Children from about four years old like toys that change shape, and parents like toys that fit a pocket and need no batteries. A toy company wants a transforming toy sports car, worked by hand. It first shows a red coupe and changes into a pale sports car of another design. Each must look like a whole car from the normal viewing angle and roll freely on a table or smooth floor.

The child makes the change with two small hands, one step at a time and without tools. Nothing may come off, because loose pieces get lost or swallowed. Each car must stay together while it is pushed, picked up and dropped. The toy is used indoors, dry, with damp or sticky fingers. It mates with no other product.

The maker is a plastics toy moulder. Its mould tools only open and shut in a straight line, with no side-moving parts. Assembly is by hand in simple jigs.

| Target or limit | Value |
|---|---|
| Yearly volume | 200,000 |
| Either car, length × width × height | at most 90 × 45 × 30 mm |
| Mass | at most 25 g |
| Hand pressing on the roof while pushing | 20 N |
| Pull on any small part, nothing comes off | 70 N |
| Twist on the toy in any state, nothing breaks | 0.45 N m |
| Drop onto a hard floor | 850 mm |
| Finger force to start the change | at most 10 N |
| Sharp points and edges | none under EN 71-1 |
| Cost ex works, unpacked | at most €1.20 |

**Design reasoning**

**What the brief comes down to**

Two complete bodies must share a 30 mm height, and the one not in use has to be hidden. The abuse loads (70 N pull, 0.45 N m twist, 850 mm drop) are far above the play load of 20 N, so they size the joints. The worst state is the half-changed toy, when few joints hold it together.

**Decisions**

1. **Where the second car hides.** The simplest toy has a fixed body on each face and is turned over. The hidden roof must then clear the floor, so the wheel radius must exceed the roof's height above the axles. The wheels would then stand taller than the roof, which no sports car's do. Swapping loose bodies breaks the rule that nothing comes off. I choose two-faced panels: deck, nose, tail and two sides, each with a red and a pale skin back to back. The hidden skins face the chassis. After the change the toy runs upside down on the same four wheels, which also saves a second set.

2. **Getting the deck round the chassis.** The deck must move from 11.25 mm above the axle plane to 11.25 mm below it, with no net turn. One hinge cannot do that. The nose therefore becomes a link with a hinge at each end, 12.4 mm apart. Its lower hinge lies in the axle plane, so both cars stand equally high. The nose leans back 25°, so the hinges share the full turn as 230° and 130°. Sides and tail each turn 180° on the deck.

3. **Height.** The hidden roof stands about 9.2 mm from the deck's joint face and must clear chassis ribs 1.8 mm above the axle plane. With 10.5 mm wheels, that puts the joint face at 16.5 mm and the visible roof at about 25.7 mm.

4. **Skins.** All ten are injection-moulded ABS, which is tough in a drop, takes paint and bonds with solvent. Their flat joint faces lie in the plane of the hinge axes, so the nose and tail pins get half-round grooves that leave the tool without slides. Solid deck skins would be roughly 70 × 25 × 4 mm each, 15 g the pair, and would take the toy past 25 g. Hollow, with 1.5 mm walls, they come to about 7 g. Screws would need at least two per panel, ten bought parts and ten driving operations. The cost aim rules them out in favour of pegs and solvent.

5. **Nose to chassis.** This joint takes the twist when everything else is open. The chassis ends in a bar with two stubs, 2.8 mm thick and 2.45 mm long, trapped between the nose skins. With the load at the stubs' outer ends, 450 N mm / (2 × 7.7 mm) = 29 N. At the root, 29 × 2.15 / 2.16 mm³ = 29 MPa. The 0.3 mm fillet there raises it about 1.6 times, to 46 MPa, against about 65 for acetal.

6. **Other hinges.** Moulded film hinges would need polypropylene, which neither solvent-bonds nor paints well. I use 1.5 mm steel pins. Nose and tail each have a 9.6 mm tongue in a 10 mm deck notch, on a 16 mm pin shut in by the deck skins. Each side has two knuckles round one long deck knuckle. Opposed mould cores, meeting by turns from above and below, form those bores. A 43.5 mm pin goes in from the rear, and 1.5 mm of the knuckle is melted shut behind it. A 70 N push on that plug gives 70 / (π × 1.6 × 1.5) = 9 MPa in shear.

7. **Keeping panels open.** A loose side would fall among the wheels during the flip. Three spring fingers slit from the pale deck's wall press on cams beside the hinges. Each is about 1.05 mm thick and 8.5 mm long and bends 0.5 mm: strain 3 × 1.05 × 0.5 / (2 × 8.5²) = 1.1%. They are slack in either car, so they do not creep. A 2 g side with its weight 6 mm from the hinge needs 0.12 N mm; the detent should hold about 1 N mm.

8. **Keeping the car shut.** Magnets cost more and are a swallowing hazard. Instead, sides and tail each have a 12.2 mm tab on both skins. The outward one is a finger grip and the inward one snaps between two chassis fingers, which drop 0.4 mm into its waist. The strain is about 3 × 1.65 × 0.4 / (2 × 7²) = 2%, which suits acetal better than ABS. Jaws over each tab carry the chassis when the car is picked up.

9. **The hand's load.** The sills sit 0.2 mm above ledges on the chassis and land on them under the hand. With the panels open, the deck sinks 0.3 mm onto the ribs; 0.45 mm ramps on the ledges lift it again as the panels shut.

10. **Wheels.** A press fit would rely on friction against the 70 N pull. Each 1.8 mm axle has a shoulder and a 1.3 mm spigot, riveted over in the hub to a 2.1 mm head. The head bears on π/4 × (2.1² − 1.4²) = 1.92 mm², so 70 N along the axle gives 36 MPa on the acetal, against about 65. If two wheels carry the hand, the spigot's root sees 10 N × 1.7 mm / 0.216 mm³ = 79 MPa, low for steel. A 70 N pull across the axle gives 551 MPa there and would bend soft C10C.

**How each piece is made**

- Ten ABS skins: injection moulded, the hollow ones with walls of about 1.5 mm, drafted along one direction. Windows and lamps are moulded in relief for spraying.
- Chassis and four wheels: injection-moulded black acetal, for dry running and for the springs.
- Two axles: cold-headed C10C wire, soft enough to rivet, nickel plated.
- Two side pins: 23MnB4 wire, chamfered, hardened and nickel plated.
- Two cross pins: bought, ISO 2338, 1.5 × 16.
- There are no motors, cables or hoses. Fingers supply all the torque: about 3 N at a tab 11 mm from its hinge.

**Closing the toy up**

1. Bond each pale side skin to its red one.
2. Lay a cross pin in the red tail skin and bond the pale skin over it.
3. Pass the axles through the chassis, fit the wheels and rivet both ends.
4. Close the nose skins round the chassis stubs and the other cross pin.
5. Lay the pale deck in a nest and set the tail and nose pins in its seats.
6. Bond on the red deck. Gutters beside the notches and reliefs over the detent fingers keep solvent from moving parts.
7. Offer up the sides, push in their pins from the rear and stake the knuckles.
8. Flip both ways and roll.

The toy is sealed for life and has no service access.

**Check against the brief**

- Volume: 200,000 a year isn't shown; mould cavities and assembly hours must be worked out.
- Size: met, about 80 × 36.5 × 25.7 mm over the tabs, within 90 × 45 × 30.
- Looks and rolling: two full bodies, and 1.8 mm axles in 2.1 mm bores; both to be judged on a sample.
- Small, damp or sticky hands: no tools and 12.2 mm grips; to be tried with four-year-olds.
- Staying shut: about 3 N a catch by estimate, against 0.22 N of weight; to be tested.
- Mass: about 22 g by estimate; to be weighed.
- 20 N on the roof: axles are safe by calculation; roof and ledges to be tested.
- 70 N pull: along the axle, wheel hubs are safe by calculation. Across it the spigots bend, which the limit allows; whether the wheels stay on is to be tested. The nose, the panels' hinges and their bonds are to be tested.
- 0.45 N m twist: stubs are safe by calculation; the chassis's neck must be worked out in torsion, then it and the skins round all the hinges are to be tested.
- 850 mm drop: to be tested.
- Opening force: about 3 N estimated; to be tested.
- EN 71-1 points and edges: the catch fingers' tips stand 0.3 mm behind the ledge edge; to be tested with the gauge.
- Cost: not costed; moulding, spraying and assembly must be priced against €1.20 before release. One set of wheels, slide-free tools, bonding and riveting serve it.

The bond I trust least is the nose's, under the stubs, where a split would free parts a child can swallow. With 1.3 to 1.4 mm of wall at the bond line, I estimate 15 MPa there at 70 N, against about 21 for the bond. That margin of 1.4 is too thin; a solvent bond wants about 2. Both nose skins therefore have 2.1 to 2.2 mm of wall there, for 15 × 1.4 / 2.1 = 10 MPa at most and a margin of 2.1. The wall costs ground clearance: the cheeks' feet, the lowest point of the body, stand only about 1.6 mm above the floor. The other trade-off is 21 pieces and five bonded panels, the price of two full bodies.

design.py (build123d, millimetres) builds the pieces and their assembly, and ends with product, the parts list, where each made piece names the folder of its shop programs. Its other words: bodies: what moves as one, the first standing still; joins: how the copies of a body hold; joints: a tree, each at 0 in the pose drawn; after: joints that move first; holds_by: the pair that keeps a setting, or hand, or load; lifted: off the floor for this move; stops: copies that meet at the end of a range; followers: pushed along until they touch; rolls: how it runs on the floor; order: each copy with the way it comes from, and how far; show: about six seconds of the product at work; set: formed after fitting; along: threaded on before the wire is fixed; limbs: a latch, tab or flap that bends as part of its piece; carries: the load of its use; yearly: how many are made in a year; spec: the ratings, loads, sizes and flows of such a product; turn: leaves its place by turning; drives: what moves each axis. Part 1 of 2:

FILE: design.py
"""Two-in-one flip car: a red coupe and a pale sports car, back to back on one chassis.

Deck, nose, tail and sides are each a red and a pale skin, bonded on a flat joint face that holds the hinge axes. With the
sides and the tail open, the deck swings on the nose round the front of the chassis; shut the other way, they are the pale car.
X runs rearward from midway between the axles. Each skin is built on its joint face, z = 0, and is drawn from its mould along Z.
"""

import math
from functools import cache

from build123d import *


# ---- Axes
WHEELBASE = 50
WHEEL_D, WHEEL_W, WHEEL_FACE = 10.5, 3.5, 15.7
AXLES, AXLE_Z = (-WHEELBASE / 2, WHEELBASE / 2), WHEEL_D / 2
DECK_Z = 16.5  # the deck's joint face, with four hinge axes in it
BAR_X, NOSE_X, TAIL_X, SIDE_Y = -37.2, -32, 36.3, 14.6
LINK = math.hypot(NOSE_X - BAR_X, DECK_Z - AXLE_Z)
LEAN = math.degrees(math.atan2(NOSE_X - BAR_X, DECK_Z - AXLE_Z))
BAR_TURN, NOSE_TURN = 180 + 2 * LEAN, 180 - 2 * LEAN  # two half turns from car to car, shared unevenly because the nose leans back
DECK_RANGE, TAIL_RANGE, SIDE_RANGE = (-5.6, NOSE_TURN + 4.8), (0, 183.5), (0, 186)  # each can pass its place in the other car by a few degrees

# ---- Pins and fits
WIRE, BORE, PIN_SEAT = 1.5, 1.7, 1.6  # the hinge pins; where they run; where they only lie
AXLE_D, AXLE_BORE = 1.8, 2.1
SPIGOT_D, WHEEL_BORE, HEAD_D, HEAD_H = 1.3, 1.4, 2.1, 0.4  # a wheel stands on the axle's shoulder, and the spigot is riveted over in its hub
END_PLAY, LEAD_IN = 0.2, 0.3
CROSS_PIN_L, CROSS_PIN_OVER = 16, 0.5  # ISO 2338 lets the pin be so much longer
PEG_D, PEG_L, SOCKET_D, BOSS_D = 1.6, 1.2, 1.8, 3.4

# ---- Mouldings
WALL, DRAFT, SHUT_OFF = 1.5, 2, 4
EDGE_R, SEAM_W, SEAM_DEPTH = 0.3, 0.35, 0.2
GUTTER_W, GUTTER_DEPTH, RELIEF = 0.6, 0.3, 0.4  # the decks' joint face is cut back beside all that moves, so that no solvent wicks into a hinge
TALL = 12  # blanks and cutters clear every skin

# ---- Deck. Rows: x, forward bow of the middle, half width, height at the edge, wing crest (y, z), step behind it, eave (y, z), crown
HALF = 12.4
RED_DECK = (
    (-32.6, 2.0, 12.2, 1.0, 10.9, 1.3, -0.2, 7.0, 1.3, 1.5),
    (-31.5, 1.9, 12.3, 1.3, 10.9, 1.8, -0.5, 7.0, 1.9, 2.1),
    (-28.5, 1.8, HALF, 1.5, 10.9, 2.3, -0.8, 7.0, 2.3, 2.6),
    (-23.0, 2.0, HALF, 1.7, 10.9, 2.5, -0.8, 7.0, 2.6, 3.0),
    (-17.0, 2.2, HALF, 1.8, 10.9, 2.7, -0.8, 7.0, 2.7, 3.1),
    (-14.0, 2.8, HALF, 1.8, 11.1, 2.6, -0.3, 8.0, 2.6, 3.0),
    (-12.8, 3.0, HALF, 1.8, 11.4, 2.5, 0.1, 9.8, 2.5, 2.7),
    (-10.5, 3.0, HALF, 1.8, 11.6, 2.4, 0.7, 10.4, 4.6, 5.0),
    (-6.0, 2.0, HALF, 1.8, 11.6, 2.3, 0.8, 9.2, 7.3, 7.8),
    (-1.5, 1.2, HALF, 1.8, 11.6, 2.3, 0.8, 8.3, 8.6, 9.2),
    (4.0, 0.0, HALF, 1.8, 11.6, 2.3, 0.8, 7.9, 8.7, 9.3),
    (10.0, -0.2, HALF, 1.8, 11.6, 2.4, 0.8, 7.7, 8.3, 8.9),
    (15.0, -0.6, HALF, 1.9, 11.4, 2.6, 0.6, 7.9, 7.0, 7.7),
    (21.5, -1.2, HALF, 2.0, 11.2, 2.6, 0.3, 8.6, 5.2, 5.9),
    (27.5, -1.6, HALF, 1.7, 11.0, 2.2, 0.2, 9.2, 3.6, 4.3),
    (31.0, -1.8, 12.5, 1.5, 11.0, 1.9, 0.1, 9.2, 2.7, 3.5),
    (31.9, -1.8, 12.6, 1.4, 11.0, 1.8, 0.1, 9.2, 2.4, 3.2),
    (32.0, -1.8, 12.6, 2.3, 11.0, 2.6, 0.1, 9.2, 2.9, 3.6),
    (32.6, -1.8, 12.6, 2.4, 11.0, 2.8, 0.1, 9.2, 3.1, 3.7),
    (36.2, -1.9, 12.7, 3.3, 11.0, 3.5, 0.1, 9.2, 3.7, 4.1),
    (37.0, -1.9, 12.7, 3.3, 11.0, 3.5, 0.1, 9.2, 3.7, 4.1),
)
PALE_DECK = (  # a mid-engined body with a ducktail
    (-32.6, 2.0, 12.2, 0.9, 10.6, 1.2, -0.1, 6.5, 1.2, 1.3),
    (-31.5, 1.9, 12.3, 1.2, 10.6, 1.6, -0.1, 6.5, 1.7, 1.8),
    (-28.5, 1.8, HALF, 1.7, 10.6, 2.5, -0.1, 6.5, 2.2, 2.4),
    (-24.0, 2.0, HALF, 2.0, 10.6, 3.1, -0.1, 6.5, 2.6, 2.9),
    (-19.0, 3.0, HALF, 1.9, 10.9, 2.8, 0.0, 8.0, 2.7, 3.0),
    (-16.5, 4.0, HALF, 1.8, 11.3, 2.5, 0.2, 9.2, 2.8, 3.1),
    (-11.0, 3.0, HALF, 1.8, 11.5, 2.3, 0.7, 9.0, 5.9, 6.6),
    (-4.0, 1.2, HALF, 1.8, 11.5, 2.3, 0.8, 7.9, 8.4, 9.2),
    (4.0, 0.0, HALF, 1.8, 11.5, 2.3, 0.8, 7.5, 8.8, 9.45),
    (11.0, -0.5, HALF, 2.0, 11.3, 2.8, 0.5, 7.2, 7.4, 8.0),
    (19.0, -1.0, HALF, 2.3, 10.8, 3.6, 0.1, 6.8, 5.1, 5.6),
    (27.0, -1.5, HALF, 2.2, 10.8, 3.3, 0.0, 6.8, 3.4, 3.7),
    (32.5, -1.8, HALF, 1.9, 10.8, 2.6, 0.0, 6.8, 2.8, 3.0),
    (36.0, -1.9, HALF, 2.3, 10.8, 3.0, 0.0, 6.8, 3.5, 3.7),
    (37.0, -1.9, HALF, 2.3, 10.8, 3.0, 0.0, 6.8, 3.5, 3.7),
)
TONGUE, NOTCH_DEPTH, NOTCH_LEAN = 9.6, 2.45, 5  # the tongues of nose and tail; their notches reach so far past the pin
DECK_ROOM = ((-27.1, 6.5), (-30, 6.5), (-30, 10.6), (35.4, 10.8), (35.4, 9.3), (32.2, 9.3))
DECK_PEGS = ((-24.2, 7.4), (-24.2, -7.4), (29, 7.4), (29, -7.4))
# Outlines seen from above: a corner, a point on the arc to the next corner, and so on; a half outline starts on the centre line
WINDSCREEN = ((-15.5, 0), (-13.4, 10.5), (-7.5, 8.6), (-2.2, 7.5), (-2.3, 0))
REAR_WINDOW = ((11.8, 0), (12.2, 5.9), (19.7, 7.2), (27.4, 8.1), (27.9, 0))
SIDE_WINDOW = ((-9.7, 11.8), (-7.3, 10.4), (-4.1, 9.6), (1, 8.95), (7.6, 8.65), (11.9, 9), (16.4, 10))  # its upper edge
WINDOW_SILL = ((-11, 2.75), (-2, 2.85), (7.2, 3.1), (11.4, 3.6), (14, 4.3), (17, 5.9))  # seen from the side
WINDOW_FRAME = ((-11, 11.2), (-8, 10), (-4.6, 9.1), (0.8, 8.4), (7.6, 8.1), (12.9, 8.5), (17.3, 9.3))
DOOR_PILLAR = ((7.6, 8.9), (7.6, 10.45))
COWL = ((-15.3, -10), (-17.3, 0), (-15.3, 10))
GLASS_DEPTH, SIDE_GLASS_DEPTH, RECESS = 0.15, 0.9, 0.3
PALE_WINDSCREEN = ((-19.4, 0), (-15.4, 9.4), (-10, 7.9), (-4.6, 6.6), (-5.4, 0))
PALE_SIDE_WINDOW = ((-13.6, 11.6), (-9, 9.5), (-4, 8.6), (3, 8.1), (12, 9))
PALE_WINDOW_SILL = ((-15, 2.9), (-3, 3), (5, 3.6), (13, 6.6))
LOUVRES, LOUVRE_X, LOUVRE_PITCH, LOUVRE = 5, 17, 3.2, (2, 10)

# ---- Side hinges: where the opposed cores that form the pin's bore meet, from front to rear
KNUCKLE_R, KNUCKLE_OUT, KNUCKLE_TOP, WINDOW_BEVEL = 1.9, 1.75, 2.2, 35
SCALLOP, SCALLOP_DRAFT = 2.5, 3  # room in the deck, from the hinge axis
FRONT_KNUCKLE, REAR_KNUCKLE = (-17.9, -6.7), (17.5, 28.9)
DECK_KNUCKLE = (FRONT_KNUCKLE[1] + END_PLAY, REAR_KNUCKLE[0] - END_PLAY)
STAKE_L = 1.5  # the rear knuckle is melted shut over this length once the pin is in
PIN_X = (-16.4, REAR_KNUCKLE[1] - STAKE_L - 0.3)  # the pin's ends
FRONT_CORES = (PIN_X[0] - 0.3, -15.2, -9.6, FRONT_KNUCKLE[1] + 0.4)
DECK_CORES = (DECK_KNUCKLE[0] - 0.4, -2.4, 2.4, 8.3, 13.3, DECK_KNUCKLE[1] + 0.4)
REAR_CORES = (REAR_KNUCKLE[0] - 0.4, 20.4, 26.1, REAR_KNUCKLE[1] - STAKE_L)

# ---- Detents. A spring finger in the pale deck's wall presses its pad on a cam of each side and of the tail. It is slack in either car,
# holds the panel by friction between them, and drops onto a flat at 90 degrees, where it bears about 1 N mm
DETENTS = {"side": (21.6, -SIDE_Y, 0), "tail": (TAIL_X, -3.3, 90)}  # x, y, turn of the pad's place on the hinge axis
CAM_REST, CAM_OPEN, CAM_W, CAM_FOOT = 1.7, 2.1, 2.4, 2.6  # the flats, from the axis; the rest flat's width, and its run down the tail's neck
PAD_W, PAD_R = 1.5, 0.2  # the pad's rounded edge lies on the joint face
PAD = ((CAM_REST, -PAD_R), (2.9, -PAD_R), (2.9, 2.1), (2.7, 2.1), (CAM_REST, 1.2))  # from the axis, height
SPRING_L, SPRING_TIP, SPRING_BACK = 8.5, 0.9, 3.55  # the finger's root and tip from the pad; its back from the axis
SPRING_SLIT, SPRING_GAP, SLIT_DRAFT = 1.1, 0.9, 3  # room behind the finger and at its tip

# ---- Sides; Y is the height above the floor. Rows: x at the foot, x at the top, bow between, foot, top, share of the full thickness
SIDE = (
    (-36.3, -32.6, -1.0, 3.5, 16.3, 0.6),
    (-35.4, -31.6, -1.0, 3.2, 16.8, 0.8),
    (-33, -30, -0.4, 3.2, 17.1, 0.92),
    (-30.5, -28.5, 0, 3.2, 17.2, 0.96),
    *((x, x, 0, 3.2, 17.2, 1) for x in (-26.5, -24, -21.5, -19, -16, -12)),
    *((x, x, 0, 3.3, 16.8, 1) for x in (-4, 4, 12, 16, 19, 22)),
    (25, 25, 0, 3.4, 16.0, 1),
    (28, 28, 0, 3.4, 15.7, 1),
    (31, 30.5, 0, 3.4, 15.7, 1),
    (34, 33, 0.3, 3.5, 15.7, 0.95),
    (37, 35.6, 1.0, 4.0, 15.7, 0.7),
    (38, 36.5, 1.2, 4.4, 15.4, 0.5),
)
# Up the section: share of the height, thickness
RED_LEVELS = ((0, 1.3), (0.06, 1.7), (0.24, 1.8), (0.3, 1.4), (0.45, 1.4), (0.65, 1.6), (0.78, 1.85), (0.84, 1.8), (0.94, 1.1), (1, 0.5))
PALE_LEVELS = ((0, 1.2), (0.06, 1.6), (0.24, 1.8), (0.36, 1.7), (0.5, 1.3), (0.65, 1.5), (0.78, 1.8), (0.86, 1.7), (0.95, 1.2), (1, 0.7))
ARCH_R, FLARE, FLARE_W, SILL = 6.2, 0.5, 2.2, 6.05
ARCH_FEET = ((-31.2, -17.2), (18.5, 33.3))  # where each arch's legs end, 3 above the floor
BELTLINE = DECK_Z - KNUCKLE_R - END_PLAY
SIDE_PEGS = ((-27.4, 13.6), (-16, 8), (16.3, 8), (30, 12.2))  # where the pale skin is thickest
SIDE_PEG_L, SIDE_SOCKET = 0.7, 0.8  # blind
SIDE_SEAMS = (((-34.2, 11.6), (-32.3, 11.4), (-30.2, 11.1)), ((31.6, 8.8), (34.3, 10.3), (36.9, 11.8)), ((-35.3, 4.8), (-31.8, 4.8)),
              ((29.7, 14.5), (32.6, 14.4), (35.2, 14.2)))
DOOR_LINE = ((10.3, 14), (10.4, 11.5), (9.7, 8.8), (8.7, 7.5), (7, 7), (4, 7), (-2, 7), (-8, 7), (-11.5, 7), (-13.1, 7.6), (-14, 9.6), (-14.5, 13.2))
PALE_DOOR_LINE = ((-13.4, 13.8), (-13.8, 10.5), (-12.6, 7.6))
HANDLE_AT, HANDLE, HANDLE_H, FILLER_AT, FILLER_D = (6.5, 12.3), (3.6, 0.7), 0.25, (32.5, 12.9), 2.9
SCOOP = ((4, 9.6), (10, 11.2), (12.4, 12.6), (12.2, 10), (11, 7.8), (8, 8.6))

# ---- Catches. A tab's sizes count from the panel's joint face; the chassis has two spring fingers and two jaws for each
TAB_X, TAB_L, TAB_OUT, TAB_T, TAB_R = -1.5, 12.2, 3.65, 1.35, 1.6
WAIST, WAIST_END = 0.5, 1.9
LEDGE_OUT, RAMP_L, RAMP_H = 1.7, 1.2, 0.45  # the ledges that the panels stand on
FINGER_ROOT, SLIT = 8.6, 0.8
FINGER = ((-LEDGE_OUT - 0.3, 1.5), (0.6, 1.5), (1.6, 1.1), (FINGER_ROOT - SLIT / 2, 1.65))  # along it, width: a tapered spring with a pad that limits its travel
SILL_FLAT, SILL_SLOPE = 0.9, 0.4  # the sills are bevelled to ride up onto the ledges
BEAD_R, BEAD_AT, BITE = 0.7, 1.2, 0.4  # a tab pulls out at about 3 N
MOUTH_W, MOUTH_L = 0.8, 1.6  # the fingers' tips are bevelled, and draw home a tab that is up to 1.7 out of line
TIP_BACK = 0.3  # the tips stand behind the ledges' edge, so that they are no sharp points under EN 71-1
JAW_W, JAW_AT, JAW_OVER, JAW_GAP, JAW_T = 3.2, 2.6, 1, 1, 1
FINGER_IN = TAB_L / 2 + END_PLAY
NOTCH_FLOOR = TAB_OUT + 0.05
CATCHES = {"left": (TAB_X, -SIDE_Y, 0), "right": (TAB_X, SIDE_Y, 180), "tail": (TAIL_X, 0, 90)}  # x, y, turn

# ---- Nose; X runs up the link from the bar. Rows: x, half width, heights at the edge, the cheek, beside the grille and in the middle
RED_NOSE = (
    (-3.1, 10.8, 1.0, 1.5, 1.7, 1.7),  # so low that 2 mm of wall is left under the chassis's stubs
    (-1.4, 11.6, 1.8, 2.4, 2.7, 2.8),
    (1.0, 12.2, 2.5, 3.4, 3.8, 3.9),
    (4.0, HALF, 2.9, 4.5, 5.3, 5.5),
    (6.6, HALF, 3.0, 5.1, 6.2, 6.7),
    (8.8, HALF, 2.5, 4.3, 5.1, 5.4),
    (11.2, HALF, 1.5, 2.6, 3.0, 3.0),
    (13.3, HALF, 1.0, 1.5, 1.8, 1.8),
    (14.4, HALF, 0.5, 0.7, 0.8, 0.8),
)
PALE_NOSE = tuple((x, half, 0.7 * edge, 0.9 * cheek, inner, crown) for x, half, edge, cheek, inner, crown in RED_NOSE)  # more pointed
GRILLE_W, GRILLE_FLARE = 11.5, 5
CHIN = 0.7  # the cheeks' feet reach so much lower beside the grille, where they close round the chassis's stubs
GRILLE = ((-5, GRILLE_W / 2), (5.4, GRILLE_W / 2), (5.4, 3.6), (6, 2.6))
SHOULDER = LINK - 1.8  # the gap to the bonnet lets the nose fold over it
HOLLOW, HOLLOW_H, HOLLOW_RUN = 3, 2.2, 0.09  # the shoulders are hollowed to swing round the bonnet's edge
NOSE_ROOM = ((7.4, 3.6), (7.4, 7.4), (2.5, 7.4), (2.5, 10.9), (8.5, 10.9), (8.5, 3.6), (9.4, 3.6))
NOSE_PEGS = ((5.4, 9.15), (5.4, -9.15))
HEADLAMP = ((7.5, 5.7), (9.2, 7.9), (10.2, 11.3), (8.7, 11.6), (7.1, 10.9), (6.9, 9.7), (7.6, 8.5), (7.4, 7.2))
LAMP_CREASE = ((6.9, 6.2), (6.75, 7.3), (6.85, 8.4))
FOG_RECESS = ((-0.8, 7.5), (5, 7.7), (5.8, 11.3), (-0.1, 10.9))
FOG_AT, FOG_D, LAMP_H = (1.9, 9.6), 1.8, 0.35
BADGE_X, BADGE_D, BADGE_LINE = 9, 1.5, ((12.2, -1.6), (10.6, -1.5), (8.6, -1.2), (7.7, 0), (8.6, 1.2), (10.6, 1.5), (12.2, 1.6))
PALE_LAMP = ((7.2, 6.6), (8.6, 8), (9.6, 11), (8.8, 11.1), (8, 10.8), (7.5, 8.8))
PALE_INTAKE = ((-0.6, 7.4), (4.6, 7.6), (3.4, 10.9), (-0.2, 10.4))

# ---- Tail; X is the height above the floor. Rows as for the nose
TAIL = (
    (4.3, 11.6, 1.0, 1.6, 1.8, 1.8),
    (5.3, 12.2, 1.5, 2.1, 2.2, 2.2),
    (8.0, HALF, 1.9, 2.5, 2.6, 2.6),
    (11.5, HALF, 2.1, 3.0, 3.1, 3.1),
    (13.5, HALF, 1.8, 2.3, 2.3, 2.3),
    (16.3, HALF, 1.5, 2.0, 2.1, 2.1),
    (17.8, HALF, 1.2, 1.6, 1.6, 1.6),
    (18.5, HALF, 0.6, 0.7, 0.7, 0.7),
)
TAIL_SHOULDER = (11.8, 12.9)  # top of the panel beside its neck and at its edge
TAIL_ROOM, TAIL_PEGS = ((7.4, 10.4), (10.6, 10.4), (10.6, 2.4), (13.2, 2.4)), ((9, 4.6), (9, -4.6))
TAIL_LAMP_AT, TAIL_LAMP, PLATE_AT, NUMBER_PLATE = (10.7, 8.3), (1.4, 5.4), 8.6, (2.6, 7.6)

# ---- Chassis; built about the plane of the axles, and alike on both faces
PLATE_T, CHASSIS_HALF, NECK_END = 1.2, 11.8, -28.2
LEDGE_X, LEDGE_Y = 15.3, SIDE_Y + LEDGE_OUT
BAR_D, BAR_L, COLLAR_D, COLLAR_W = 3.4, GRILLE_W - 2 * END_PLAY, 3.8, 1.2
STUB_D, STUB_Y = 2.8, 8  # short and thick, to bear a twist of 0.45 N m on the open body
HOUSING_D, AXLE_CORES = 4.2, (-CHASSIS_HALF - 0.4, -10.4, -7.4, -2.2, 2.2, 7.4, 10.4, CHASSIS_HALF + 0.4)
RIB_W, RIB_H, RIB_Y, CROSS_RIBS = 1.1, 1.8, 4.4, (-12.5, 9.5)  # with the panels open the hidden roof rests on these, 0.3 under its place
RAIL_Y, REAR_RAIL_H, RAIL_END = 10.4, 2.5, TAIL_X - 2.6  # rails from the cross ribs over the axles; the rear ones carry the tail's ledges
TAIL_LEDGE_Y = HALF - 0.2
STOP_X, STOP_L, STOP_H = -29.5, 2.2, 2.85

# ---- Wheel; Z runs outward from its back
RIM_R, DISH, SPOKES, POCKET_DEPTH, HUB_RECESS = 4.5, 0.2, 5, 0.5, (2.7, 1.1)
POCKET = ((2, -0.55), (4.1, -1.6), (4.1, 1.6), (2, 0.55))
POCKET_STEP = (2.9, 0.25)  # outside this radius a pocket is only so deep
HUB_D, HUB_OUT, WHEEL_CORE = 3.4, 0.2, (2.2, 4.1, 1.5)  # thrust boss; inner and outer radius and depth of the coring
SHOULDER_Y, HEAD_Y = WHEEL_FACE - WHEEL_W - HUB_OUT, WHEEL_FACE - HUB_RECESS[1]  # the axle holds a hub between these


# ---- Sculpted bodies

def spline(poles):
    return Edge.make_bspline(poles, [0] * 3 + list(range(len(poles) - 2)) + [len(poles) - 3] * 3, 3)


def skirted(line, way):
    """A line of control points with both ends turned down through the joint face, with draft."""
    def turned_down(p, out):
        foot = Vector(p.X, p.Y, min(p.Z, 0))
        return [p - out * (max(p.Z, 0) * math.tan(math.radians(3))), foot - Vector(0, 0, 0.6), foot - Vector(0, 0, 2.6) + out * 0.2]
    return turned_down(line[0], -way)[::-1] + line[1:-1] + turned_down(line[-1], way)


def skin(net, wall=0, narrow=1):
    """A smooth loft over the joint face, steered by a net of points. With wall and narrow: the ceiling of the room inside it."""
    rows = [skirted([Vector(x, y * narrow, z - wall) for x, y, z in row], Vector(0, 1, 0)) for row in net]
    rails = [skirted(list(rail), Vector(1, 0, 0)) for rail in zip(*rows)]
    for _ in range(2):
        rails = [[r[0], *(p for a, b, c in zip(r, r[1:], r[2:]) for p in ((a + b) / 2, (a + b * 6 + c) / 8)), (r[-2] + r[-1]) / 2, r[-1]] for r in rails]
    return Shell.make_loft([Wire([spline(list(row))]) for row in zip(*rails)]).face()


def parted(blanks, surface, lift=0):
    """What of some tall blanks lies under a surface, and what lies over it."""
    parts = Compound(blanks).split(surface.moved(Location((0, 0, lift))), Keep.ALL).solids()
    tall = [max(v.Z for v in s.vertices()) > TALL - 0.1 for s in parts]
    return [s for s, t in zip(parts, tall) if not t], [s for s, t in zip(parts, tall) if t]


def rounded(solid, radius):
    """Rounds the edges where cuts break into the sculpted face."""
    face = solid.faces().filter_by(GeomType.BSPLINE).sort_by(SortBy.AREA)[-1]
    return solid.fillet(radius, face.edges().filter_by(lambda edge: (edge @ 0.5).Z > 0.01))


def sculpted(surface, cuts):
    """The body between the joint face and a surface, less its cut-outs."""
    blank = Solid.make_box(120, 80, TALL, Plane((-60, -40, 0))).cut(*cuts)
    return rounded(parted([blank], surface)[0][0], EDGE_R)


def across(half):
    return [(x, -y, z) for x, y, z in half[:-1]] + half[::-1]


def deck_net(rows):
    net = []
    for x, bow, half, edge, crest, crest_z, step, eave, eave_z, crown in rows:
        foot, foot_z = crest - 0.4, crest_z + step
        section = [(half, edge), ((half + crest) / 2, (edge + crest_z) / 2 + 0.2), (crest, crest_z), (foot, foot_z),
                   ((foot + eave) / 2, foot_z + 0.55 * (eave_z - foot_z)), (eave, eave_z), (eave - 1.3, (eave_z + crown) / 2), (0.4 * eave, crown), (0, crown)]
        net.append(across([(x - bow * (1 - (y / half) ** 2.4), y, z) for y, z in section]))
    return net


def end_net(rows):
    return [across([(x, half, edge), (x, half - 1, (edge + cheek) / 2 + 0.1), (x, 0.76 * half, cheek), (x, 0.48 * half, inner), (x, 0.24 * half, crown), (x, 0, crown)])
            for x, half, edge, cheek, inner, crown in rows]


def nose_net(rows):
    """The nose's surface; its foot bows down from the outer corners."""
    foot, *rest = end_net(rows)
    half = rows[0][1]
    return [[(x - CHIN * (1 - (y / half) ** 6), y, z) for x, y, z in foot], *rest]


def side_net(levels):
    """The side's surface; it swells into a flare round each wheel arch."""
    def point(foot_x, top_x, bow, foot, top, share, t, thick):
        x, y = foot_x + (top_x - foot_x) * t + 4 * bow * t * (1 - t), foot + (top - foot) * t
        from_arch = math.hypot(abs(x) - WHEELBASE / 2, y - AXLE_Z) - ARCH_R
        return x, y, min(thick + FLARE * math.exp(-(from_arch / FLARE_W) ** 2), KNUCKLE_R) * share
    return [[point(*row, *level) for level in levels] for row in SIDE]


# ---- Outlines and the cutters made from them

def facing_up(face):
    return face if face.normal_at().Z > 0 else -face


def polygon(points, radius=0):
    face = facing_up(Face(Wire.make_polygon(points)))
    return face.fillet_2d(radius, face.vertices()) if radius else face


def oblong(x0, x1, y0, y1):
    return polygon([(x0, y0), (x1, y0), (x1, y1), (x0, y1)])


def arcs(points, radius):
    """A closed outline of arcs: corner, point on the arc, corner, and so on."""
    ring = [*points, points[0]]
    face = facing_up(Face(Wire([Edge.make_three_point_arc(*ring[k:k + 3]) for k in range(0, len(points), 2)])))
    return face.fillet_2d(radius, face.vertices())


def flipped(points):
    return [(x, -y) for x, y in reversed(points)]


def pane(half, grow=0):
    """A window across the centre line, from its half outline."""
    front, rear = min(x for x, _ in half), max(x for x, _ in half)
    half = [(x + grow * (2 * x - front - rear) / (rear - front), y + grow * (y > 0)) for x, y in half]
    return arcs([*half[1:], *flipped(half[1:-1]), half[0]], 0.7 + grow)


def bounded(curve, level):
    """The area between a curve and the line y = level."""
    first, last = curve[0], curve[-1]
    return facing_up(Face(Wire([Edge.make_spline(list(curve)), *Wire.make_polygon([last, (last[0], level), (first[0], level), first], close=False).edges()])))


def pair(face):
    return [face, facing_up(face.mirror(Plane.XZ))]


def seam(points):
    """A narrow strip with round ends along a curve through the points."""
    line, steps = Edge.make_spline(list(points)), 3 * len(points)
    left, right = ([line @ (k / steps) + (line % (k / steps)).cross(Vector(0, 0, way * SEAM_W / 2)) for k in range(steps + 1)] for way in (1, -1))
    ends = [Edge.make_three_point_arc(left[k], line @ t + (line % t) * (way * SEAM_W / 2), right[k]) for k, t, way in ((0, 0, -1), (-1, 1, 1))]
    return facing_up(Face(Wire([Edge.make_spline(left), Edge.make_spline(right), *ends])))


def prism(face, high=TALL, angle=0, low=-1):
    """An outline drawn out along Z; from the joint face up it narrows by the angle."""
    solid = Solid.extrude(face.moved(Location((0, 0, low))), (0, 0, high - low))
    return solid.draft([f for f in solid.faces() if abs(f.normal_at().Z) < 0.01], Plane.XY, angle) if angle else solid


def sunk(surface, faces, depth):
    """What recesses of even depth take from a sculpted body."""
    return parted([prism(face) for face in faces], surface, -depth)[1]


def raised(surface, faces, height):
    """Round-edged pads that stand evenly proud of a sculpted body."""
    return [rounded(pad, 0.75 * height) for pad in parted([prism(face, low=0) for face in faces], surface, height)[0]]


def room(ceiling, half_plan, posts=()):
    """The hollow of a shell, open to the joint face, with posts left standing in it."""
    walls = prism(polygon([*half_plan, *flipped(half_plan)], 0.4), angle=1, low=0)
    return parted((walls.cut(*posts) if posts else walls).solids(), ceiling)[0]


def post(x, y, diameter):
    return Solid.make_cylinder(diameter / 2, 14, Plane((x, y, -1)))


def bore_cores(stations, bore, first, bevel=1):
    """Mould cores that come from above (way 1) and below (-1) by turns; their round tips leave a bore along X. Gives (way, solid)."""
    cores, reach, r = [], 3, bore / 2
    spread = lambda angle: reach * math.tan(math.radians(angle))
    for k, (start, end) in enumerate(zip(stations, stations[1:])):
        way = first * (-1) ** k
        with BuildPart() as core:
            with BuildSketch(Plane.YZ.offset(start - 1)):
                Circle(r)
                add(polygon([(-r, 0), (r, 0), (r + spread(bevel if way > 0 else 1), way * reach), (-r - spread(1), way * reach)]))
            extrude(amount=end - start + 2)
            with BuildSketch(Plane.XZ):
                lean = spread(SHUT_OFF)
                add(polygon([(start + lean, -way * reach), (end - lean, -way * reach), (end + lean, way * reach), (start - lean, way * reach)]))
            extrude(amount=2 * reach, both=True, mode=Mode.INTERSECT)
        cores.append((way, core.part.solid()))
    return cores


def pegs(places, length=PEG_L, root=0.5):
    """Pegs that reach below the joint face, with a lead-in."""
    with BuildPart() as made:
        with BuildSketch(Plane.XY.offset(-length)):
            with Locations(*places):
                Circle(PEG_D / 2)
        extrude(amount=length + root)
        chamfer(made.edges().group_by(Axis.Z)[0], LEAD_IN)
    return made.part


def sockets(places, depth=PEG_L + 0.2):
    return [Solid.make_cylinder(SOCKET_D / 2, depth, Plane((x, y, 0))) for x, y in places]


def seat(x, diameter, length):
    """Room for a pin across the joint face."""
    return Solid.make_cylinder(diameter / 2, length, Plane((x, -length / 2, 0), x_dir=(0, 0, -1), z_dir=(0, 1, 0)))


# ---- Deck

def deck_seats():
    return [seat(x, BORE, CROSS_PIN_L + CROSS_PIN_OVER + 2 * END_PLAY) for x in (NOSE_X, TAIL_X)]


def at_detents(shape, pale=True):
    """A shape at each detent: X runs from the pad to the finger's root, Y from the hinge axis into the deck. The pale shell lies turned over."""
    side, tail = (shape.moved(Location((x, y, 0), turn)) for x, y, turn in DETENTS.values())
    return [side, side.mirror(Plane.XZ), tail.mirror(Plane.XZ) if pale else tail]


def spring_slits():
    return at_detents(prism(oblong(-SPRING_TIP - SPRING_GAP - 0.4, SPRING_L, SPRING_BACK, SPRING_BACK + SPRING_SLIT), 5, SLIT_DRAFT, low=0))


def spring_gaps():
    return at_detents(prism(oblong(-SPRING_TIP - SPRING_GAP, -SPRING_TIP, KNUCKLE_R, SPRING_BACK + SPRING_SLIT / 2), 5, -DRAFT))


def spring_pads():
    with BuildPart() as pad:
        with BuildSketch(Plane.YZ) as section:
            add(polygon(PAD))
            fillet(section.vertices().group_by(Axis.X)[0], PAD_R)
        extrude(amount=PAD_W / 2, both=True)
    return at_detents(pad.part)


def spring_reliefs():
    """The red shell stands clear of each finger."""
    return at_detents(prism(oblong(-SPRING_TIP - SPRING_GAP, SPRING_L + LEAD_IN, KNUCKLE_R, SPRING_BACK + SPRING_SLIT), RELIEF, SHUT_OFF, low=0), pale=False)


def gutters():
    """Rebates along the notches, which stop the solvent short of the tongues. The tail's finger takes the place of one."""
    edge = TONGUE / 2 + END_PLAY + GUTTER_W
    faces = [oblong(NOSE_X - 4, NOSE_X + NOTCH_DEPTH + GUTTER_W, -edge, edge), *pair(oblong(TAIL_X - NOTCH_DEPTH + LEAD_IN, TAIL_X + 4, TONGUE / 2 - 0.3, edge))]
    return [prism(face, GUTTER_DEPTH, SHUT_OFF, low=0) for face in faces]


def deck_blank(outside, rows, post_d):
    """The hollow shell with the notches and pin seats for nose and tail, and the scallops that the sides' knuckles swing in."""
    edge, lean = TONGUE / 2 + END_PLAY, math.tan(math.radians(NOTCH_LEAN))
    notches = [prism(polygon([(x - 6, -edge), (x + 6, -edge), (x + 6, edge), (x - 6, edge)]), 6, -DRAFT)
               .split(Plane((x + way * NOTCH_DEPTH, 0, 0), z_dir=(way, 0, -lean)), Keep.BOTTOM) for x, way in ((NOSE_X, 1), (TAIL_X, -1))]
    bays = [polygon([(start - END_PLAY, SIDE_Y - SCALLOP), (end + END_PLAY, SIDE_Y - SCALLOP), (end + 1, SIDE_Y - 1), (start - 1, SIDE_Y - 1)], 0.7)
            for start, end in (FRONT_KNUCKLE, REAR_KNUCKLE)]
    scallops = [prism(face, 4, -SCALLOP_DRAFT) for bay in bays for face in pair(bay)]
    with BuildPart() as shell:
        add(sculpted(outside, notches + scallops))
        add(room(skin(deck_net(rows), WALL, 0.91), DECK_ROOM, [post(x, y, post_d) for x, y in DECK_PEGS]), mode=Mode.SUBTRACT)
        add(deck_seats(), mode=Mode.SUBTRACT)
    return shell.part


def glazing(outside, panes, side_window, sill):
    """Sunk panes, each with its seal line round it, and the side windows, which lie behind their sills."""
    seals = [pane(half, SEAM_W / 2) - pane(half, -SEAM_W / 2) for half in panes]
    under_sill = Solid.extrude(Plane.XZ.offset(SIDE_Y) * bounded(sill, -2), (0, 2 * SIDE_Y, 0))
    sides = parted([prism(face) - under_sill for face in pair(bounded(side_window, HALF))], outside, -SIDE_GLASS_DEPTH)[1]
    return [sunk(outside, seals, GLASS_DEPTH + SEAM_DEPTH), sunk(outside, [pane(half) for half in panes], GLASS_DEPTH), sides]


def deck_knuckle():
    """The long barrel between the knuckles of a side, on its web."""
    with BuildPart() as knuckle:
        with BuildSketch(Plane.YZ.offset(DECK_KNUCKLE[0])):
            with BuildLine():
                Polyline((SIDE_Y, KNUCKLE_R), (HALF + 0.1, KNUCKLE_R), (HALF - 0.9, KNUCKLE_R + 0.3), (HALF - 0.9, 0), (SIDE_Y - KNUCKLE_R, 0))
                CenterArc((SIDE_Y, 0), KNUCKLE_R, 180, 270)
            make_face()
        extrude(amount=DECK_KNUCKLE[1] - DECK_KNUCKLE[0])
        fillet(knuckle.edges().filter_by(Axis.X, reverse=True).filter_by(lambda edge: edge.center().Y > HALF + 0.5), EDGE_R)
    return knuckle.part


def deck_cores():
    return [(way, core.moved(Location((0, y, 0)))) for way, core in bore_cores(DECK_CORES, BORE, 1) for y in (-SIDE_Y, SIDE_Y)]


def make_red_deck():
    outside = skin(deck_net(RED_DECK))
    with BuildPart() as deck:
        add(deck_blank(outside, RED_DECK, PEG_D))
        for cutters in glazing(outside, [WINDSCREEN, REAR_WINDOW], SIDE_WINDOW, WINDOW_SILL):
            add(cutters, mode=Mode.SUBTRACT)
        add(sunk(outside, [seam(COWL), *pair(seam(WINDOW_FRAME))], SEAM_DEPTH), mode=Mode.SUBTRACT)
        add(sunk(outside, pair(seam(DOOR_PILLAR)), SIDE_GLASS_DEPTH + SEAM_DEPTH), mode=Mode.SUBTRACT)
        add([deck_knuckle(), deck_knuckle().mirror(Plane.XZ)])
        add([core for _, core in deck_cores()], mode=Mode.SUBTRACT)
        add(spring_reliefs(), mode=Mode.SUBTRACT)
        add(pegs(DECK_PEGS, root=0))
    return deck.part


def make_pale_deck():
    outside = skin(deck_net(PALE_DECK))
    with BuildSketch() as louvres:
        with Locations((LOUVRE_X, 0)), GridLocations(LOUVRE_PITCH, 0, LOUVRES, 1):
            RectangleRounded(*LOUVRE, 0.5)
    with BuildPart() as deck:
        add(deck_blank(outside, PALE_DECK, BOSS_D))
        for cutters in glazing(outside, [PALE_WINDSCREEN], PALE_SIDE_WINDOW, PALE_WINDOW_SILL):
            add(cutters, mode=Mode.SUBTRACT)
        add(sunk(outside, louvres.faces(), RECESS), mode=Mode.SUBTRACT)
        add(sockets(DECK_PEGS), mode=Mode.SUBTRACT)
        for cutters in (spring_slits(), spring_gaps(), gutters()):
            add(cutters, mode=Mode.SUBTRACT)
        add(spring_pads())
    return deck.part


# ---- Sides and their tab

@cache
def tab():
    """A finger grip when it points out, a catch when it points in. It lies along X, under the sill."""
    half, foot = TAB_L / 2, SILL - TAB_T
    with BuildPart() as lug:
        with BuildSketch(Plane.XZ.offset(-SILL)) as plan:
            edge = [(half - WAIST, 0), (half - WAIST, WAIST_END - WAIST), (half, WAIST_END), (half, TAB_OUT)]
            add(polygon([*edge, *((-x, z) for x, z in reversed(edge))]))
            fillet(plan.vertices().group_by(Axis.Y)[-1], TAB_R)
        extrude(amount=TAB_T)
        with BuildSketch(Plane.YZ) as section:
            add(polygon([(foot, 0), (SILL, 0), (SILL, WAIST_END), (SILL - 0.1, TAB_OUT), (foot + 0.15, TAB_OUT)]))
            fillet(section.vertices().group_by(Axis.Y)[-1], 0.35)
        extrude(amount=TAB_L, both=True, mode=Mode.INTERSECT)
    return lug.part


def sill_bevels():
    """The lead-in along the sill, on both sides of the tab."""
    section = Plane.YZ.offset(TAB_L / 2 + 0.1) * polygon([(SILL - SILL_SLOPE, SILL_FLAT - 1), (SILL + 2 * SILL_SLOPE, SILL_FLAT + 2), (SILL - SILL_SLOPE, SILL_FLAT + 2)])
    bevel = Solid.extrude(section, (15, 0, 0))
    return [bevel, bevel.mirror(Plane.YZ)]


def arch(x, feet):
    """A wheel arch: round about the axle, with straight legs that run out to its feet."""
    centre, ends = Vector(x, AXLE_Z), [Vector(foot, 3) for foot in feet]
    front, rear = (centre + (end - centre).normalized().rotate(Axis.Z, way * math.degrees(math.acos(ARCH_R / (end - centre).length))) * ARCH_R
                   for end, way in zip(ends, (-1, 1)))
    return facing_up(Face(Wire([Edge.make_three_point_arc(rear, (x, AXLE_Z + ARCH_R), front), *Wire.make_polygon([front, *ends, rear], close=False).edges()])))


def side_blank(outside, notch):
    """A side skin with its wheel arches, sill, tab and the notch under the hinge."""
    with BuildPart() as side:
        add(sculpted(outside, [prism(arch(x, feet), TALL + 1, -DRAFT) for x, feet in zip(AXLES, ARCH_FEET)]))
        with BuildSketch():
            Rectangle(WHEELBASE, SILL, align=(Align.CENTER, Align.MIN))
        extrude(amount=3, mode=Mode.SUBTRACT)
        add(prism(oblong(*notch, BELTLINE, BELTLINE + 5), 3, -DRAFT), mode=Mode.SUBTRACT)
        with Locations((TAB_X, 0)):
            add(sill_bevels(), mode=Mode.SUBTRACT)
            add(tab())
    return side.part


def side_cores(rear=REAR_CORES):
    return [(way, core.moved(Location((0, DECK_Z, 0)))) for stations in (FRONT_CORES, rear) for way, core in bore_cores(stations, PIN_SEAT, -1, WINDOW_BEVEL)]


def side_knuckle(start, end):
    """A cam about the pin, with the flat for the open panel along its crest."""
    r, out, top = KNUCKLE_R, KNUCKLE_OUT, KNUCKLE_TOP
    with BuildPart() as knuckle:
        with BuildSketch(Plane((start, DECK_Z, 0), x_dir=(0, 1, 0), z_dir=(1, 0, 0))):
            with BuildLine():
                Polyline((-r, 0), (-r - 1, 0), (-r - 1, 1.2), (-r, out), (top - out, out))
                RadiusArc((top - out, out), (top, 0), out)
                RadiusArc((top, 0), (top - r, -r), r)
                Line((top - r, -r), (0, -r))
                RadiusArc((0, -r), (-r, 0), r)
            make_face()
        extrude(amount=end - start)
        fillet(knuckle.edges().filter_by(Axis.X, reverse=True).filter_by(lambda edge: edge.center().Z > 0.1 and edge.center().Y > DECK_Z - r), EDGE_R)
        split(bisect_by=Plane.XZ.offset(-DECK_Z - CAM_OPEN), keep=Keep.TOP)
    return knuckle.part


@cache
def make_left_red_side():
    outside = skin(side_net(RED_LEVELS))
    with BuildSketch() as marks:
        with Locations(FILLER_AT):
            Circle(FILLER_D / 2)
            Circle(FILLER_D / 2 - SEAM_W, mode=Mode.SUBTRACT)
        with Locations(HANDLE_AT):
            Ellipse(HANDLE[0] / 3, HANDLE[1] * 1.3)
        add([seam(line) for line in (*SIDE_SEAMS, DOOR_LINE)])
    with BuildSketch() as handle:
        with Locations(HANDLE_AT):
            SlotOverall(*HANDLE)
    with BuildPart() as side:
        add(side_blank(outside, (FRONT_KNUCKLE[1], REAR_KNUCKLE[0])))
        add(sunk(outside, marks.faces(), SEAM_DEPTH), mode=Mode.SUBTRACT)
        add(raised(outside, handle.faces(), HANDLE_H))
        add([side_knuckle(*FRONT_KNUCKLE), side_knuckle(*REAR_KNUCKLE)])
        add([core for _, core in side_cores()], mode=Mode.SUBTRACT)
        with Locations((DETENTS["side"][0], DECK_Z, -CAM_REST)):
            Box(CAM_W, 2 * KNUCKLE_TOP, 1, align=(Align.CENTER, Align.CENTER, Align.MAX), mode=Mode.SUBTRACT)
        add(pegs(SIDE_PEGS, SIDE_PEG_L))
    return side.part


def make_right_red_side():
    with BuildPart() as side:
        add(make_left_red_side())
        mirror(about=Plane.XY, mode=Mode.REPLACE)
    return side.part


@cache
def make_right_pale_side():
    outside = skin(side_net(PALE_LEVELS))
    with BuildPart() as side:
        add(side_blank(outside, (FRONT_KNUCKLE[0] - END_PLAY, REAR_KNUCKLE[1] + END_PLAY)))
        add(sunk(outside, [arcs(SCOOP, 0.2)], RECESS), mode=Mode.SUBTRACT)
        add(sunk(outside, [seam(PALE_DOOR_LINE)], SEAM_DEPTH), mode=Mode.SUBTRACT)
        add(sockets(SIDE_PEGS, SIDE_SOCKET), mode=Mode.SUBTRACT)
    return side.part


def make_left_pale_side():
    with BuildPart() as side:
        add(make_right_pale_side())
        mirror(about=Plane.XY, mode=Mode.REPLACE)
    return side.part


# ---- Nose

def shoulder_hollows():
    section = Plane.XZ.offset(-TONGUE / 2) * polygon([(LINK - HOLLOW, 0), (SHOULDER, HOLLOW_H), (LINK, HOLLOW_H), (LINK + 1, 0)])
    hollow = Solid.extrude(section, Vector(HOLLOW_RUN, 1, 0) * 9)
    return [hollow, hollow.mirror(Plane.XZ)]


def nose_seats():
    return [seat(0, STUB_D + END_PLAY, 2 * (STUB_Y + 0.3)), seat(LINK, PIN_SEAT, TONGUE + 1)]


def nose_blank(outside, rows, posts, pads=()):
    """The hollow skin with its tongue, the grille opening that the chassis swings through, and the seats of both hinges."""
    grille = prism(polygon([*GRILLE, *flipped(GRILLE)], 0.9), 7, -GRILLE_FLARE)
    shoulder = polygon([(SHOULDER, TONGUE / 2), (LINK + 4, TONGUE / 2), (LINK + 4, HALF + 1), (SHOULDER, HALF + 1)])
    with BuildPart() as nose:
        add(sculpted(outside, [grille, *(prism(face) for face in pair(shoulder))]))
        if pads:
            add(raised(outside, pads, LAMP_H))
        add(shoulder_hollows(), mode=Mode.SUBTRACT)
        add(room(skin(nose_net(rows), WALL, 0.95), NOSE_ROOM, posts), mode=Mode.SUBTRACT)
        add(nose_seats(), mode=Mode.SUBTRACT)
    return nose.part


def make_red_nose():
    outside = skin(nose_net(RED_NOSE))
    with BuildSketch() as fog:
        add(polygon(FOG_RECESS, 0.4))
        with Locations(FOG_AT):
            Circle(FOG_D / 2, mode=Mode.SUBTRACT)
    with BuildSketch() as badge:
        with Locations((BADGE_X, 0)):
            Circle(BADGE_D / 2)
    with BuildPart() as nose:
        add(nose_blank(outside, RED_NOSE, [post(x, y, PEG_D) for x, y in NOSE_PEGS], [*pair(arcs(HEADLAMP, 0.3)), badge.face()]))
        add(sunk(outside, pair(fog.face()), RECESS), mode=Mode.SUBTRACT)
        add(sunk(outside, [seam(BADGE_LINE), *pair(seam(LAMP_CREASE))], SEAM_DEPTH), mode=Mode.SUBTRACT)
        add(pegs(NOSE_PEGS, root=0))
    return nose.part


def make_pale_nose():
    outside = skin(nose_net(PALE_NOSE))
    with BuildPart() as nose:
        add(nose_blank(outside, PALE_NOSE, [Solid.make_box(BOSS_D, 6, 14, Plane((x - BOSS_D / 2, y - 3, -1))) for x, y in NOSE_PEGS]))
        add(sunk(outside, [*pair(polygon(PALE_INTAKE, 0.4)), *pair(arcs(PALE_LAMP, 0.15))], RECESS), mode=Mode.SUBTRACT)
        add(sockets(NOSE_PEGS), mode=Mode.SUBTRACT)
    return nose.part


# ---- Tail

def tail_seat():
    return seat(DECK_Z, PIN_SEAT, TONGUE + 1)


def tail_cam(hand):
    """Half of the cam at one end of the tongue, and the room that is cut for it."""
    start = abs(DETENTS["tail"][1]) - CAM_W / 2
    with BuildPart() as cam:
        with BuildSketch(Plane.XZ.offset(-hand * start)):
            with Locations((DECK_Z, 0)):
                Circle(KNUCKLE_TOP)
            add(oblong(DECK_Z - CAM_FOOT, DECK_Z, 0, CAM_REST))
            add(oblong(DECK_Z - CAM_FOOT, DECK_Z + CAM_OPEN, 0, CAM_REST), mode=Mode.INTERSECT)
        extrude(amount=TONGUE / 2 - start, dir=(0, hand, 0))
    return cam.part, prism(oblong(DECK_Z - CAM_FOOT, DECK_Z + 4, hand * start, hand * SIDE_Y))


def tail_blank(lamps, posts, hand):
    """The bumper panel on its neck, with the tab under it. hand: the side of the skin's Y on which the cam lies."""
    cam, cam_room = tail_cam(hand)
    outside = skin(end_net(TAIL))
    shoulder = polygon([(TAIL_SHOULDER[0], TONGUE / 2), (DECK_Z + 4, TONGUE / 2), (DECK_Z + 4, HALF + 1), (TAIL_SHOULDER[1], HALF + 1)])
    with BuildSketch() as plate:
        with Locations((PLATE_AT, 0)):
            RectangleRounded(*NUMBER_PLATE, 0.4)
    with BuildPart() as tail:
        add(sculpted(outside, [prism(face) for face in pair(shoulder)]))
        add(raised(outside, [face for lamp in lamps for face in pair(lamp)], LAMP_H))
        with BuildSketch():
            Rectangle(2 * SILL, 2 * SIDE_Y)
        extrude(amount=4, mode=Mode.SUBTRACT)
        add(sill_bevels(), rotation=(0, 0, -90), mode=Mode.SUBTRACT)
        add(room(skin(end_net(TAIL), WALL), TAIL_ROOM, posts), mode=Mode.SUBTRACT)
        add(sunk(outside, plate.faces(), RECESS), mode=Mode.SUBTRACT)
        add(tab(), rotation=(0, 0, -90))
        add(cam_room, mode=Mode.SUBTRACT)
        add(cam)
        add(tail_seat(), mode=Mode.SUBTRACT)
    return tail.part


def make_red_tail():
    with BuildSketch() as lamp:
        with Locations(TAIL_LAMP_AT):
            RectangleRounded(*TAIL_LAMP, 0.5)
    with BuildPart() as tail:
        add(tail_blank(lamp.faces(), [post(x, y, PEG_D) for x, y in TAIL_PEGS], 1))
        add(pegs(TAIL_PEGS, root=0))
    return tail.part


def make_pale_tail():
    with BuildSketch() as lamps:
        with Locations(TAIL_LAMP_AT), GridLocations(0, TAIL_LAMP[1] / 2, 1, 2):
            Circle(TAIL_LAMP[0] * 0.6)
    with BuildPart() as tail:
        add(tail_blank(lamps.faces(), [Solid.make_box(6, BOSS_D, 14, Plane((x - 3, y - BOSS_D / 2, -1))) for x, y in TAIL_PEGS], -1))
        add(sockets(TAIL_PEGS), mode=Mode.SUBTRACT)
    return tail.part


# ---- Chassis, wheels and pins

def catch_places():
    return [Location((x, y, 0), turn) for x, y, turn in CATCHES.values()]


def axle_cores():
    return [(way, core.moved(Location((x, 0, 0), 90))) for way, core in bore_cores(AXLE_CORES, AXLE_BORE, 1) for x in AXLES]

def make_chassis():
    width, root = FINGER[-1][1], FINGER_ROOT - SLIT / 2
    outer, half, tip = FINGER_IN + width + SLIT, CHASSIS_HALF - 0.4, TIP_BACK - LEDGE_OUT
    with BuildSketch() as catch:  # what is cut from the plate to leave two spring fingers; Y points into the chassis
        with Locations((0, NOTCH_FLOOR)):
            Rectangle(FINGER_IN, NOTCH_FLOOR + 2 * LEDGE_OUT, align=(Align.MIN, Align.MAX))
        with Locations((FINGER_IN, 0)):
            Rectangle(SLIT, root, align=(Align.MAX, Align.MIN))
        add(polygon([*((FINGER_IN + w, y) for y, w in FINGER), (outer, root), (outer, FINGER[0][0])]))
        add(polygon([(FINGER_IN, FINGER[0][0]), (outer, FINGER[0][0]), (outer, tip), (FINGER_IN + MOUTH_W, tip), (FINGER_IN, tip + MOUTH_L)]))
        with Locations((FINGER_IN - SLIT / 2, root), (outer - SLIT / 2, root)):
            Circle(SLIT / 2)
        with Locations((TAB_L / 2 - BITE + BEAD_R, BEAD_AT)):
            Circle(BEAD_R, mode=Mode.SUBTRACT)
        mirror(about=Plane.YZ)
    with BuildPart() as ramps:
        with BuildSketch(Plane.YZ):
            add(polygon([(RAMP_L - LEDGE_OUT, PLATE_T / 2), (-LEDGE_OUT, PLATE_T / 2 - RAMP_H), (-LEDGE_OUT, PLATE_T / 2)]))
            mirror(about=Plane.XZ)
        extrude(amount=LEDGE_X + 2, both=True)
    with BuildPart() as chassis:
        with BuildSketch(Plane.XY.offset(-PLATE_T / 2)):
            edge = [(BAR_X, BAR_L / 2 - 0.3), (NECK_END, BAR_L / 2 - 0.3), (NECK_END, half), (-LEDGE_X, half), (-LEDGE_X, LEDGE_Y), (LEDGE_X, LEDGE_Y),
                    (LEDGE_X, half), (RAIL_END - 2.5, half), (RAIL_END - 1, TAIL_LEDGE_Y), (TAIL_X + LEDGE_OUT, TAIL_LEDGE_Y)]
            add(polygon([*edge, *flipped(edge)], 0.6))
            with Locations(*catch_places()):
                add(catch.sketch, mode=Mode.SUBTRACT)
        extrude(amount=PLATE_T)
        with Locations(*catch_places()):
            add(ramps.part, mode=Mode.SUBTRACT)
        ribs = [(BAR_X, AXLES[1], y - RIB_W / 2, y + RIB_W / 2, RIB_H) for y in (-RIB_Y, RIB_Y)]
        rails = ((AXLES[0], CROSS_RIBS[0], RIB_H), (CROSS_RIBS[1] - RIB_W / 2, RAIL_END, REAR_RAIL_H))
        ribs += [(start, end, y - RIB_W / 2, y + RIB_W / 2, high) for start, end, high in rails for y in (-RAIL_Y, RAIL_Y)]
        ribs += [(STOP_X - STOP_L / 2, STOP_X + STOP_L / 2, y - RIB_W / 2, y + RIB_W / 2, STOP_H) for y in (-RIB_Y, RIB_Y)]
        ribs += [(x - RIB_W / 2, x + RIB_W / 2, -RAIL_Y - RIB_W / 2, RAIL_Y + RIB_W / 2, RIB_H) for x in CROSS_RIBS]
        add([prism(oblong(x0, x1, y0, y1), high, 1, low=0) for x0, x1, y0, y1, high in ribs])
        mirror(about=Plane.XY)
        with Locations(*catch_places()):
            for way in (1, -1):
                with Locations((way * JAW_AT, NOTCH_FLOOR, way * (JAW_GAP + JAW_T / 2))):
                    Box(JAW_W, 2 * JAW_OVER, JAW_T)
                with Locations((way * JAW_AT, NOTCH_FLOOR + JAW_OVER / 2, way * JAW_GAP / 2)):
                    Box(JAW_W, JAW_OVER, JAW_GAP)
        add([seat(x, HOUSING_D, 2 * CHASSIS_HALF) for x in AXLES])
        add([core for _, core in axle_cores()], mode=Mode.SUBTRACT)
        with BuildSketch() as bar:
            steps = [(BAR_D / 2, BAR_L / 2 - COLLAR_W), (COLLAR_D / 2, BAR_L / 2 - COLLAR_W), (COLLAR_D / 2, BAR_L / 2),
                     (STUB_D / 2, BAR_L / 2), (STUB_D / 2, STUB_Y - LEAD_IN), (STUB_D / 2 - LEAD_IN, STUB_Y), (0, STUB_Y)]
            add(polygon([(BAR_X + r, y) for r, y in (*steps, *flipped(steps))]))
            fillet([v for v in bar.vertices() if math.dist((v.X - BAR_X, abs(v.Y)), (STUB_D / 2, BAR_L / 2)) < 0.01], EDGE_R)
        revolve(axis=Axis((BAR_X, 0, 0), (0, 1, 0)))
    return chassis.part


def make_wheel():
    tread, (recess_d, recess_depth), (core_in, core_out, core_depth) = WHEEL_D / 2, HUB_RECESS, WHEEL_CORE
    lean, face = math.tan(math.radians(1)), WHEEL_W - DISH
    with BuildPart() as wheel:
        with BuildSketch(Plane.XZ) as section:
            add(polygon([(AXLE_D / 2, -HUB_OUT), (HUB_D / 2, -HUB_OUT), (HUB_D / 2, 0), (core_in, 0), (core_in + 0.05, core_depth), (core_out - 0.05, core_depth), (core_out, 0), (tread, 0),
                         (tread - WHEEL_W * lean, WHEEL_W), (RIM_R + 0.1, WHEEL_W), (RIM_R, face), (recess_d / 2, face), (recess_d / 2 - 0.1, WHEEL_W - recess_depth),
                         (WHEEL_BORE / 2, WHEEL_W - recess_depth), (WHEEL_BORE / 2, (AXLE_D - WHEEL_BORE) / 2 - HUB_OUT)]))
            fillet(section.vertices().group_by(Axis.Y)[-1].sort_by(Axis.X)[-1], 0.35)
            fillet(section.vertices().filter_by_position(Axis.Y, core_depth - 0.1, core_depth + 0.1), 0.4)
        revolve(axis=Axis.Z)
        for reach, depth in ((tread, POCKET_STEP[1]), (POCKET_STEP[0], POCKET_DEPTH)):
            with BuildSketch(Plane.XY.offset(face)):
                with PolarLocations(0, SPOKES, start_angle=90):
                    add(polygon(POCKET, 0.45))
                Circle(reach, mode=Mode.INTERSECT)
            extrude(amount=-depth, mode=Mode.SUBTRACT)
    return wheel.part


def wire_pin(length, point=LEAD_IN):
    with BuildPart() as pin:
        Cylinder(WIRE / 2, length, align=(Align.CENTER, Align.CENTER, Align.MIN))
        chamfer(pin.edges().filter_by(GeomType.CIRCLE), point)
    return pin.part


def axle_section(end):
    """Radius and place along the axle, from its middle: the body, a 45 degree shoulder and the spigot with its end, both ways."""
    half = [(AXLE_D / 2, SHOULDER_Y), (SPIGOT_D / 2, SHOULDER_Y + (AXLE_D - SPIGOT_D) / 2), *end]
    return [*flipped(half), *half]


def make_axle():
    top = HEAD_Y + HEAD_H
    with BuildPart() as axle:
        with BuildSketch(Plane.XZ) as section:
            add(polygon(axle_section([(SPIGOT_D / 2, HEAD_Y), (HEAD_D / 2, HEAD_Y), (HEAD_D / 2, top), (0, top)])))
            fillet([v for v in section.vertices().group_by(Axis.X)[-1] if abs(v.Y) > top - 0.01], EDGE_R)
        revolve(axis=Axis.Z)
    return axle.part


def make_side_pin():
    return wire_pin(PIN_X[1] - PIN_X[0])


def make_cross_pin():
    return wire_pin(CROSS_PIN_L, WIRE / 10)  # ISO 2338


# ---- Where the pieces lie
UP_LINK = (math.sin(math.radians(LEAN)), 0, math.cos(math.radians(LEAN)))
NOSE_OUT = (-UP_LINK[2], 0, UP_LINK[0])
NOSE_IN = tuple(-v for v in NOSE_OUT)

if __name__ == "__main__":
    wheel, axle, side_pin, cross_pin = make_wheel(), make_axle(), make_side_pin(), make_cross_pin()
    left, right = Plane.XZ.offset(SIDE_Y).location, Plane.XZ.offset(-SIDE_Y).location
    assembly = Compound(children=[
        Location((0, 0, AXLE_Z)) * make_chassis(),  # Chassis-1
        *[Location((x, 0, AXLE_Z), (-90, 0, 0)) * axle for x in AXLES],  # Axle
        *[Location((x, way * (WHEEL_FACE - WHEEL_W), AXLE_Z), (-90 * way, 0, 0)) * wheel for x in AXLES for way in (-1, 1)],  # Wheel
        Plane((BAR_X, 0, AXLE_Z), UP_LINK, NOSE_OUT).location * make_red_nose(),  # Red nose-1
        Plane((BAR_X, 0, AXLE_Z), UP_LINK, NOSE_IN).location * make_pale_nose(),  # Pale nose-1
        Location((0, 0, DECK_Z)) * make_red_deck(),  # Red deck-1
        Location((0, 0, DECK_Z), (180, 0, 0)) * make_pale_deck(),  # Pale deck-1
        Plane((TAIL_X, 0, 0), (0, 0, 1), (1, 0, 0)).location * make_red_tail(),  # Red tail-1
        Plane((TAIL_X, 0, 0), (0, 0, 1), (-1, 0, 0)).location * make_pale_tail(),  # Pale tail-1
        left * make_left_red_side(),  # Left red side-1
        left * make_left_pale_side(),  # Left pale side-1
        right * make_right_red_side(),  # Right red side-1
        right * make_right_pale_side(),  # Right pale side-1
        *[Location((PIN_X[0], y, DECK_Z), (0, 90, 0)) * side_pin for y in (-SIDE_Y, SIDE_Y)],  # Side pin
        *[Location((x, -CROSS_PIN_L / 2, DECK_Z), (-90, 0, 0)) * cross_pin for x in (NOSE_X, TAIL_X)],  # Cross pin
    ])


def fingers():
    """Each spring finger bends about its root, away from the tab."""
    width = FINGER[-1][1]
    for name, place in zip(CATCHES, catch_places()):
        for k, way in enumerate((-1, 1), 1):
            a, b, root = (tuple((place * Location((way * x, y, 0))).position) for x, y in (
                (FINGER_IN - 0.7, FINGER[0][0]), (FINGER_IN + width + 0.3, FINGER_ROOT - 0.6), (FINGER_IN + width / 2, FINGER_ROOT - 0.6)))
            yield {"name": f"{name} catch {k}", "of": "Chassis-1", "at": root, "axis": [0, 0, way], "range": [0, 4],
                   "box": [[min(a[0], b[0]), min(a[1], b[1]), -PLATE_T], [max(a[0], b[0]), max(a[1], b[1]), PLATE_T]]}


def detents():
    """Each finger of the pale deck bends about its root, away from the cam."""
    for name, (x, y, turn), hand in (("left", DETENTS["side"], 1), ("right", DETENTS["side"], -1), ("tail", DETENTS["tail"], 1)):
        a, b, root = ((Location((x, y, 0), turn) * Location(point)).position for point in (
            (-SPRING_TIP - 0.3, CAM_REST - 0.2, -RELIEF), (SPRING_L - 0.3, SPRING_BACK + SPRING_SLIT / 2, 5), (SPRING_L - 0.3, (SCALLOP + SPRING_BACK) / 2, 0)))
        spans = [sorted(ends) for ends in ((a.X, b.X), (-hand * a.Y, -hand * b.Y), (a.Z, b.Z))]
        yield {"name": f"{name} detent", "of": "Pale deck-1", "at": [root.X, hand * root.Y, DECK_Z], "axis": [0, 0, -hand], "range": [0, 4], "box": list(zip(*spans))}


def moulded(name, material, finish):
    return {"folder": name.lower().replace(" ", "_"), "material": material, "finish": finish}


SKINS = ("deck", "nose", "tail")
TABS = {"left": ("Left pale side-1", "Left red side-1"), "right": ("Right pale side-1", "Right red side-1"), "tail": ("Pale tail-1", "Red tail-1")}
CAMS = {"left": ("Left red side-1",), "right": ("Right red side-1",), "tail": ("Pale tail-1", "Red tail-1")}
OPEN = {"left side": 90, "right side": 90, "tail": 90}
FORWARD = [0, -1, 0]

# No motors, boards or cables: every axis is moved by hand.
product = {
    "name": "Two-in-one transforming toy sports car",
    "yearly": 200000,
    "pieces": {
        **{name: moulded(name, "ABS", "#d8102c plastic") for name in ("Red deck", "Red nose", "Red tail")},
        **{name: {**moulded(name, "ABS", "#d8102c plastic"), "set": True} for name in ("Left red side", "Right red side")},
        **{name: moulded(name, "ABS", "#d2d4dc plastic") for name in ("Pale deck", "Pale nose", "Pale tail", "Left pale side", "Right pale side")},
        **{name: moulded(name, "acetal (POM)", "black plastic") for name in ("Chassis", "Wheel")},
        "Axle": {"folder": "axle", "material": "cold-heading steel C10C", "finish": "nickel", "set": True},
        "Side pin": {"folder": "side_pin", "material": "bolt steel 23MnB4", "finish": "nickel"},
        "Cross pin": {"bought": f"ISO2338 {WIRE}x{CROSS_PIN_L}"},
    },
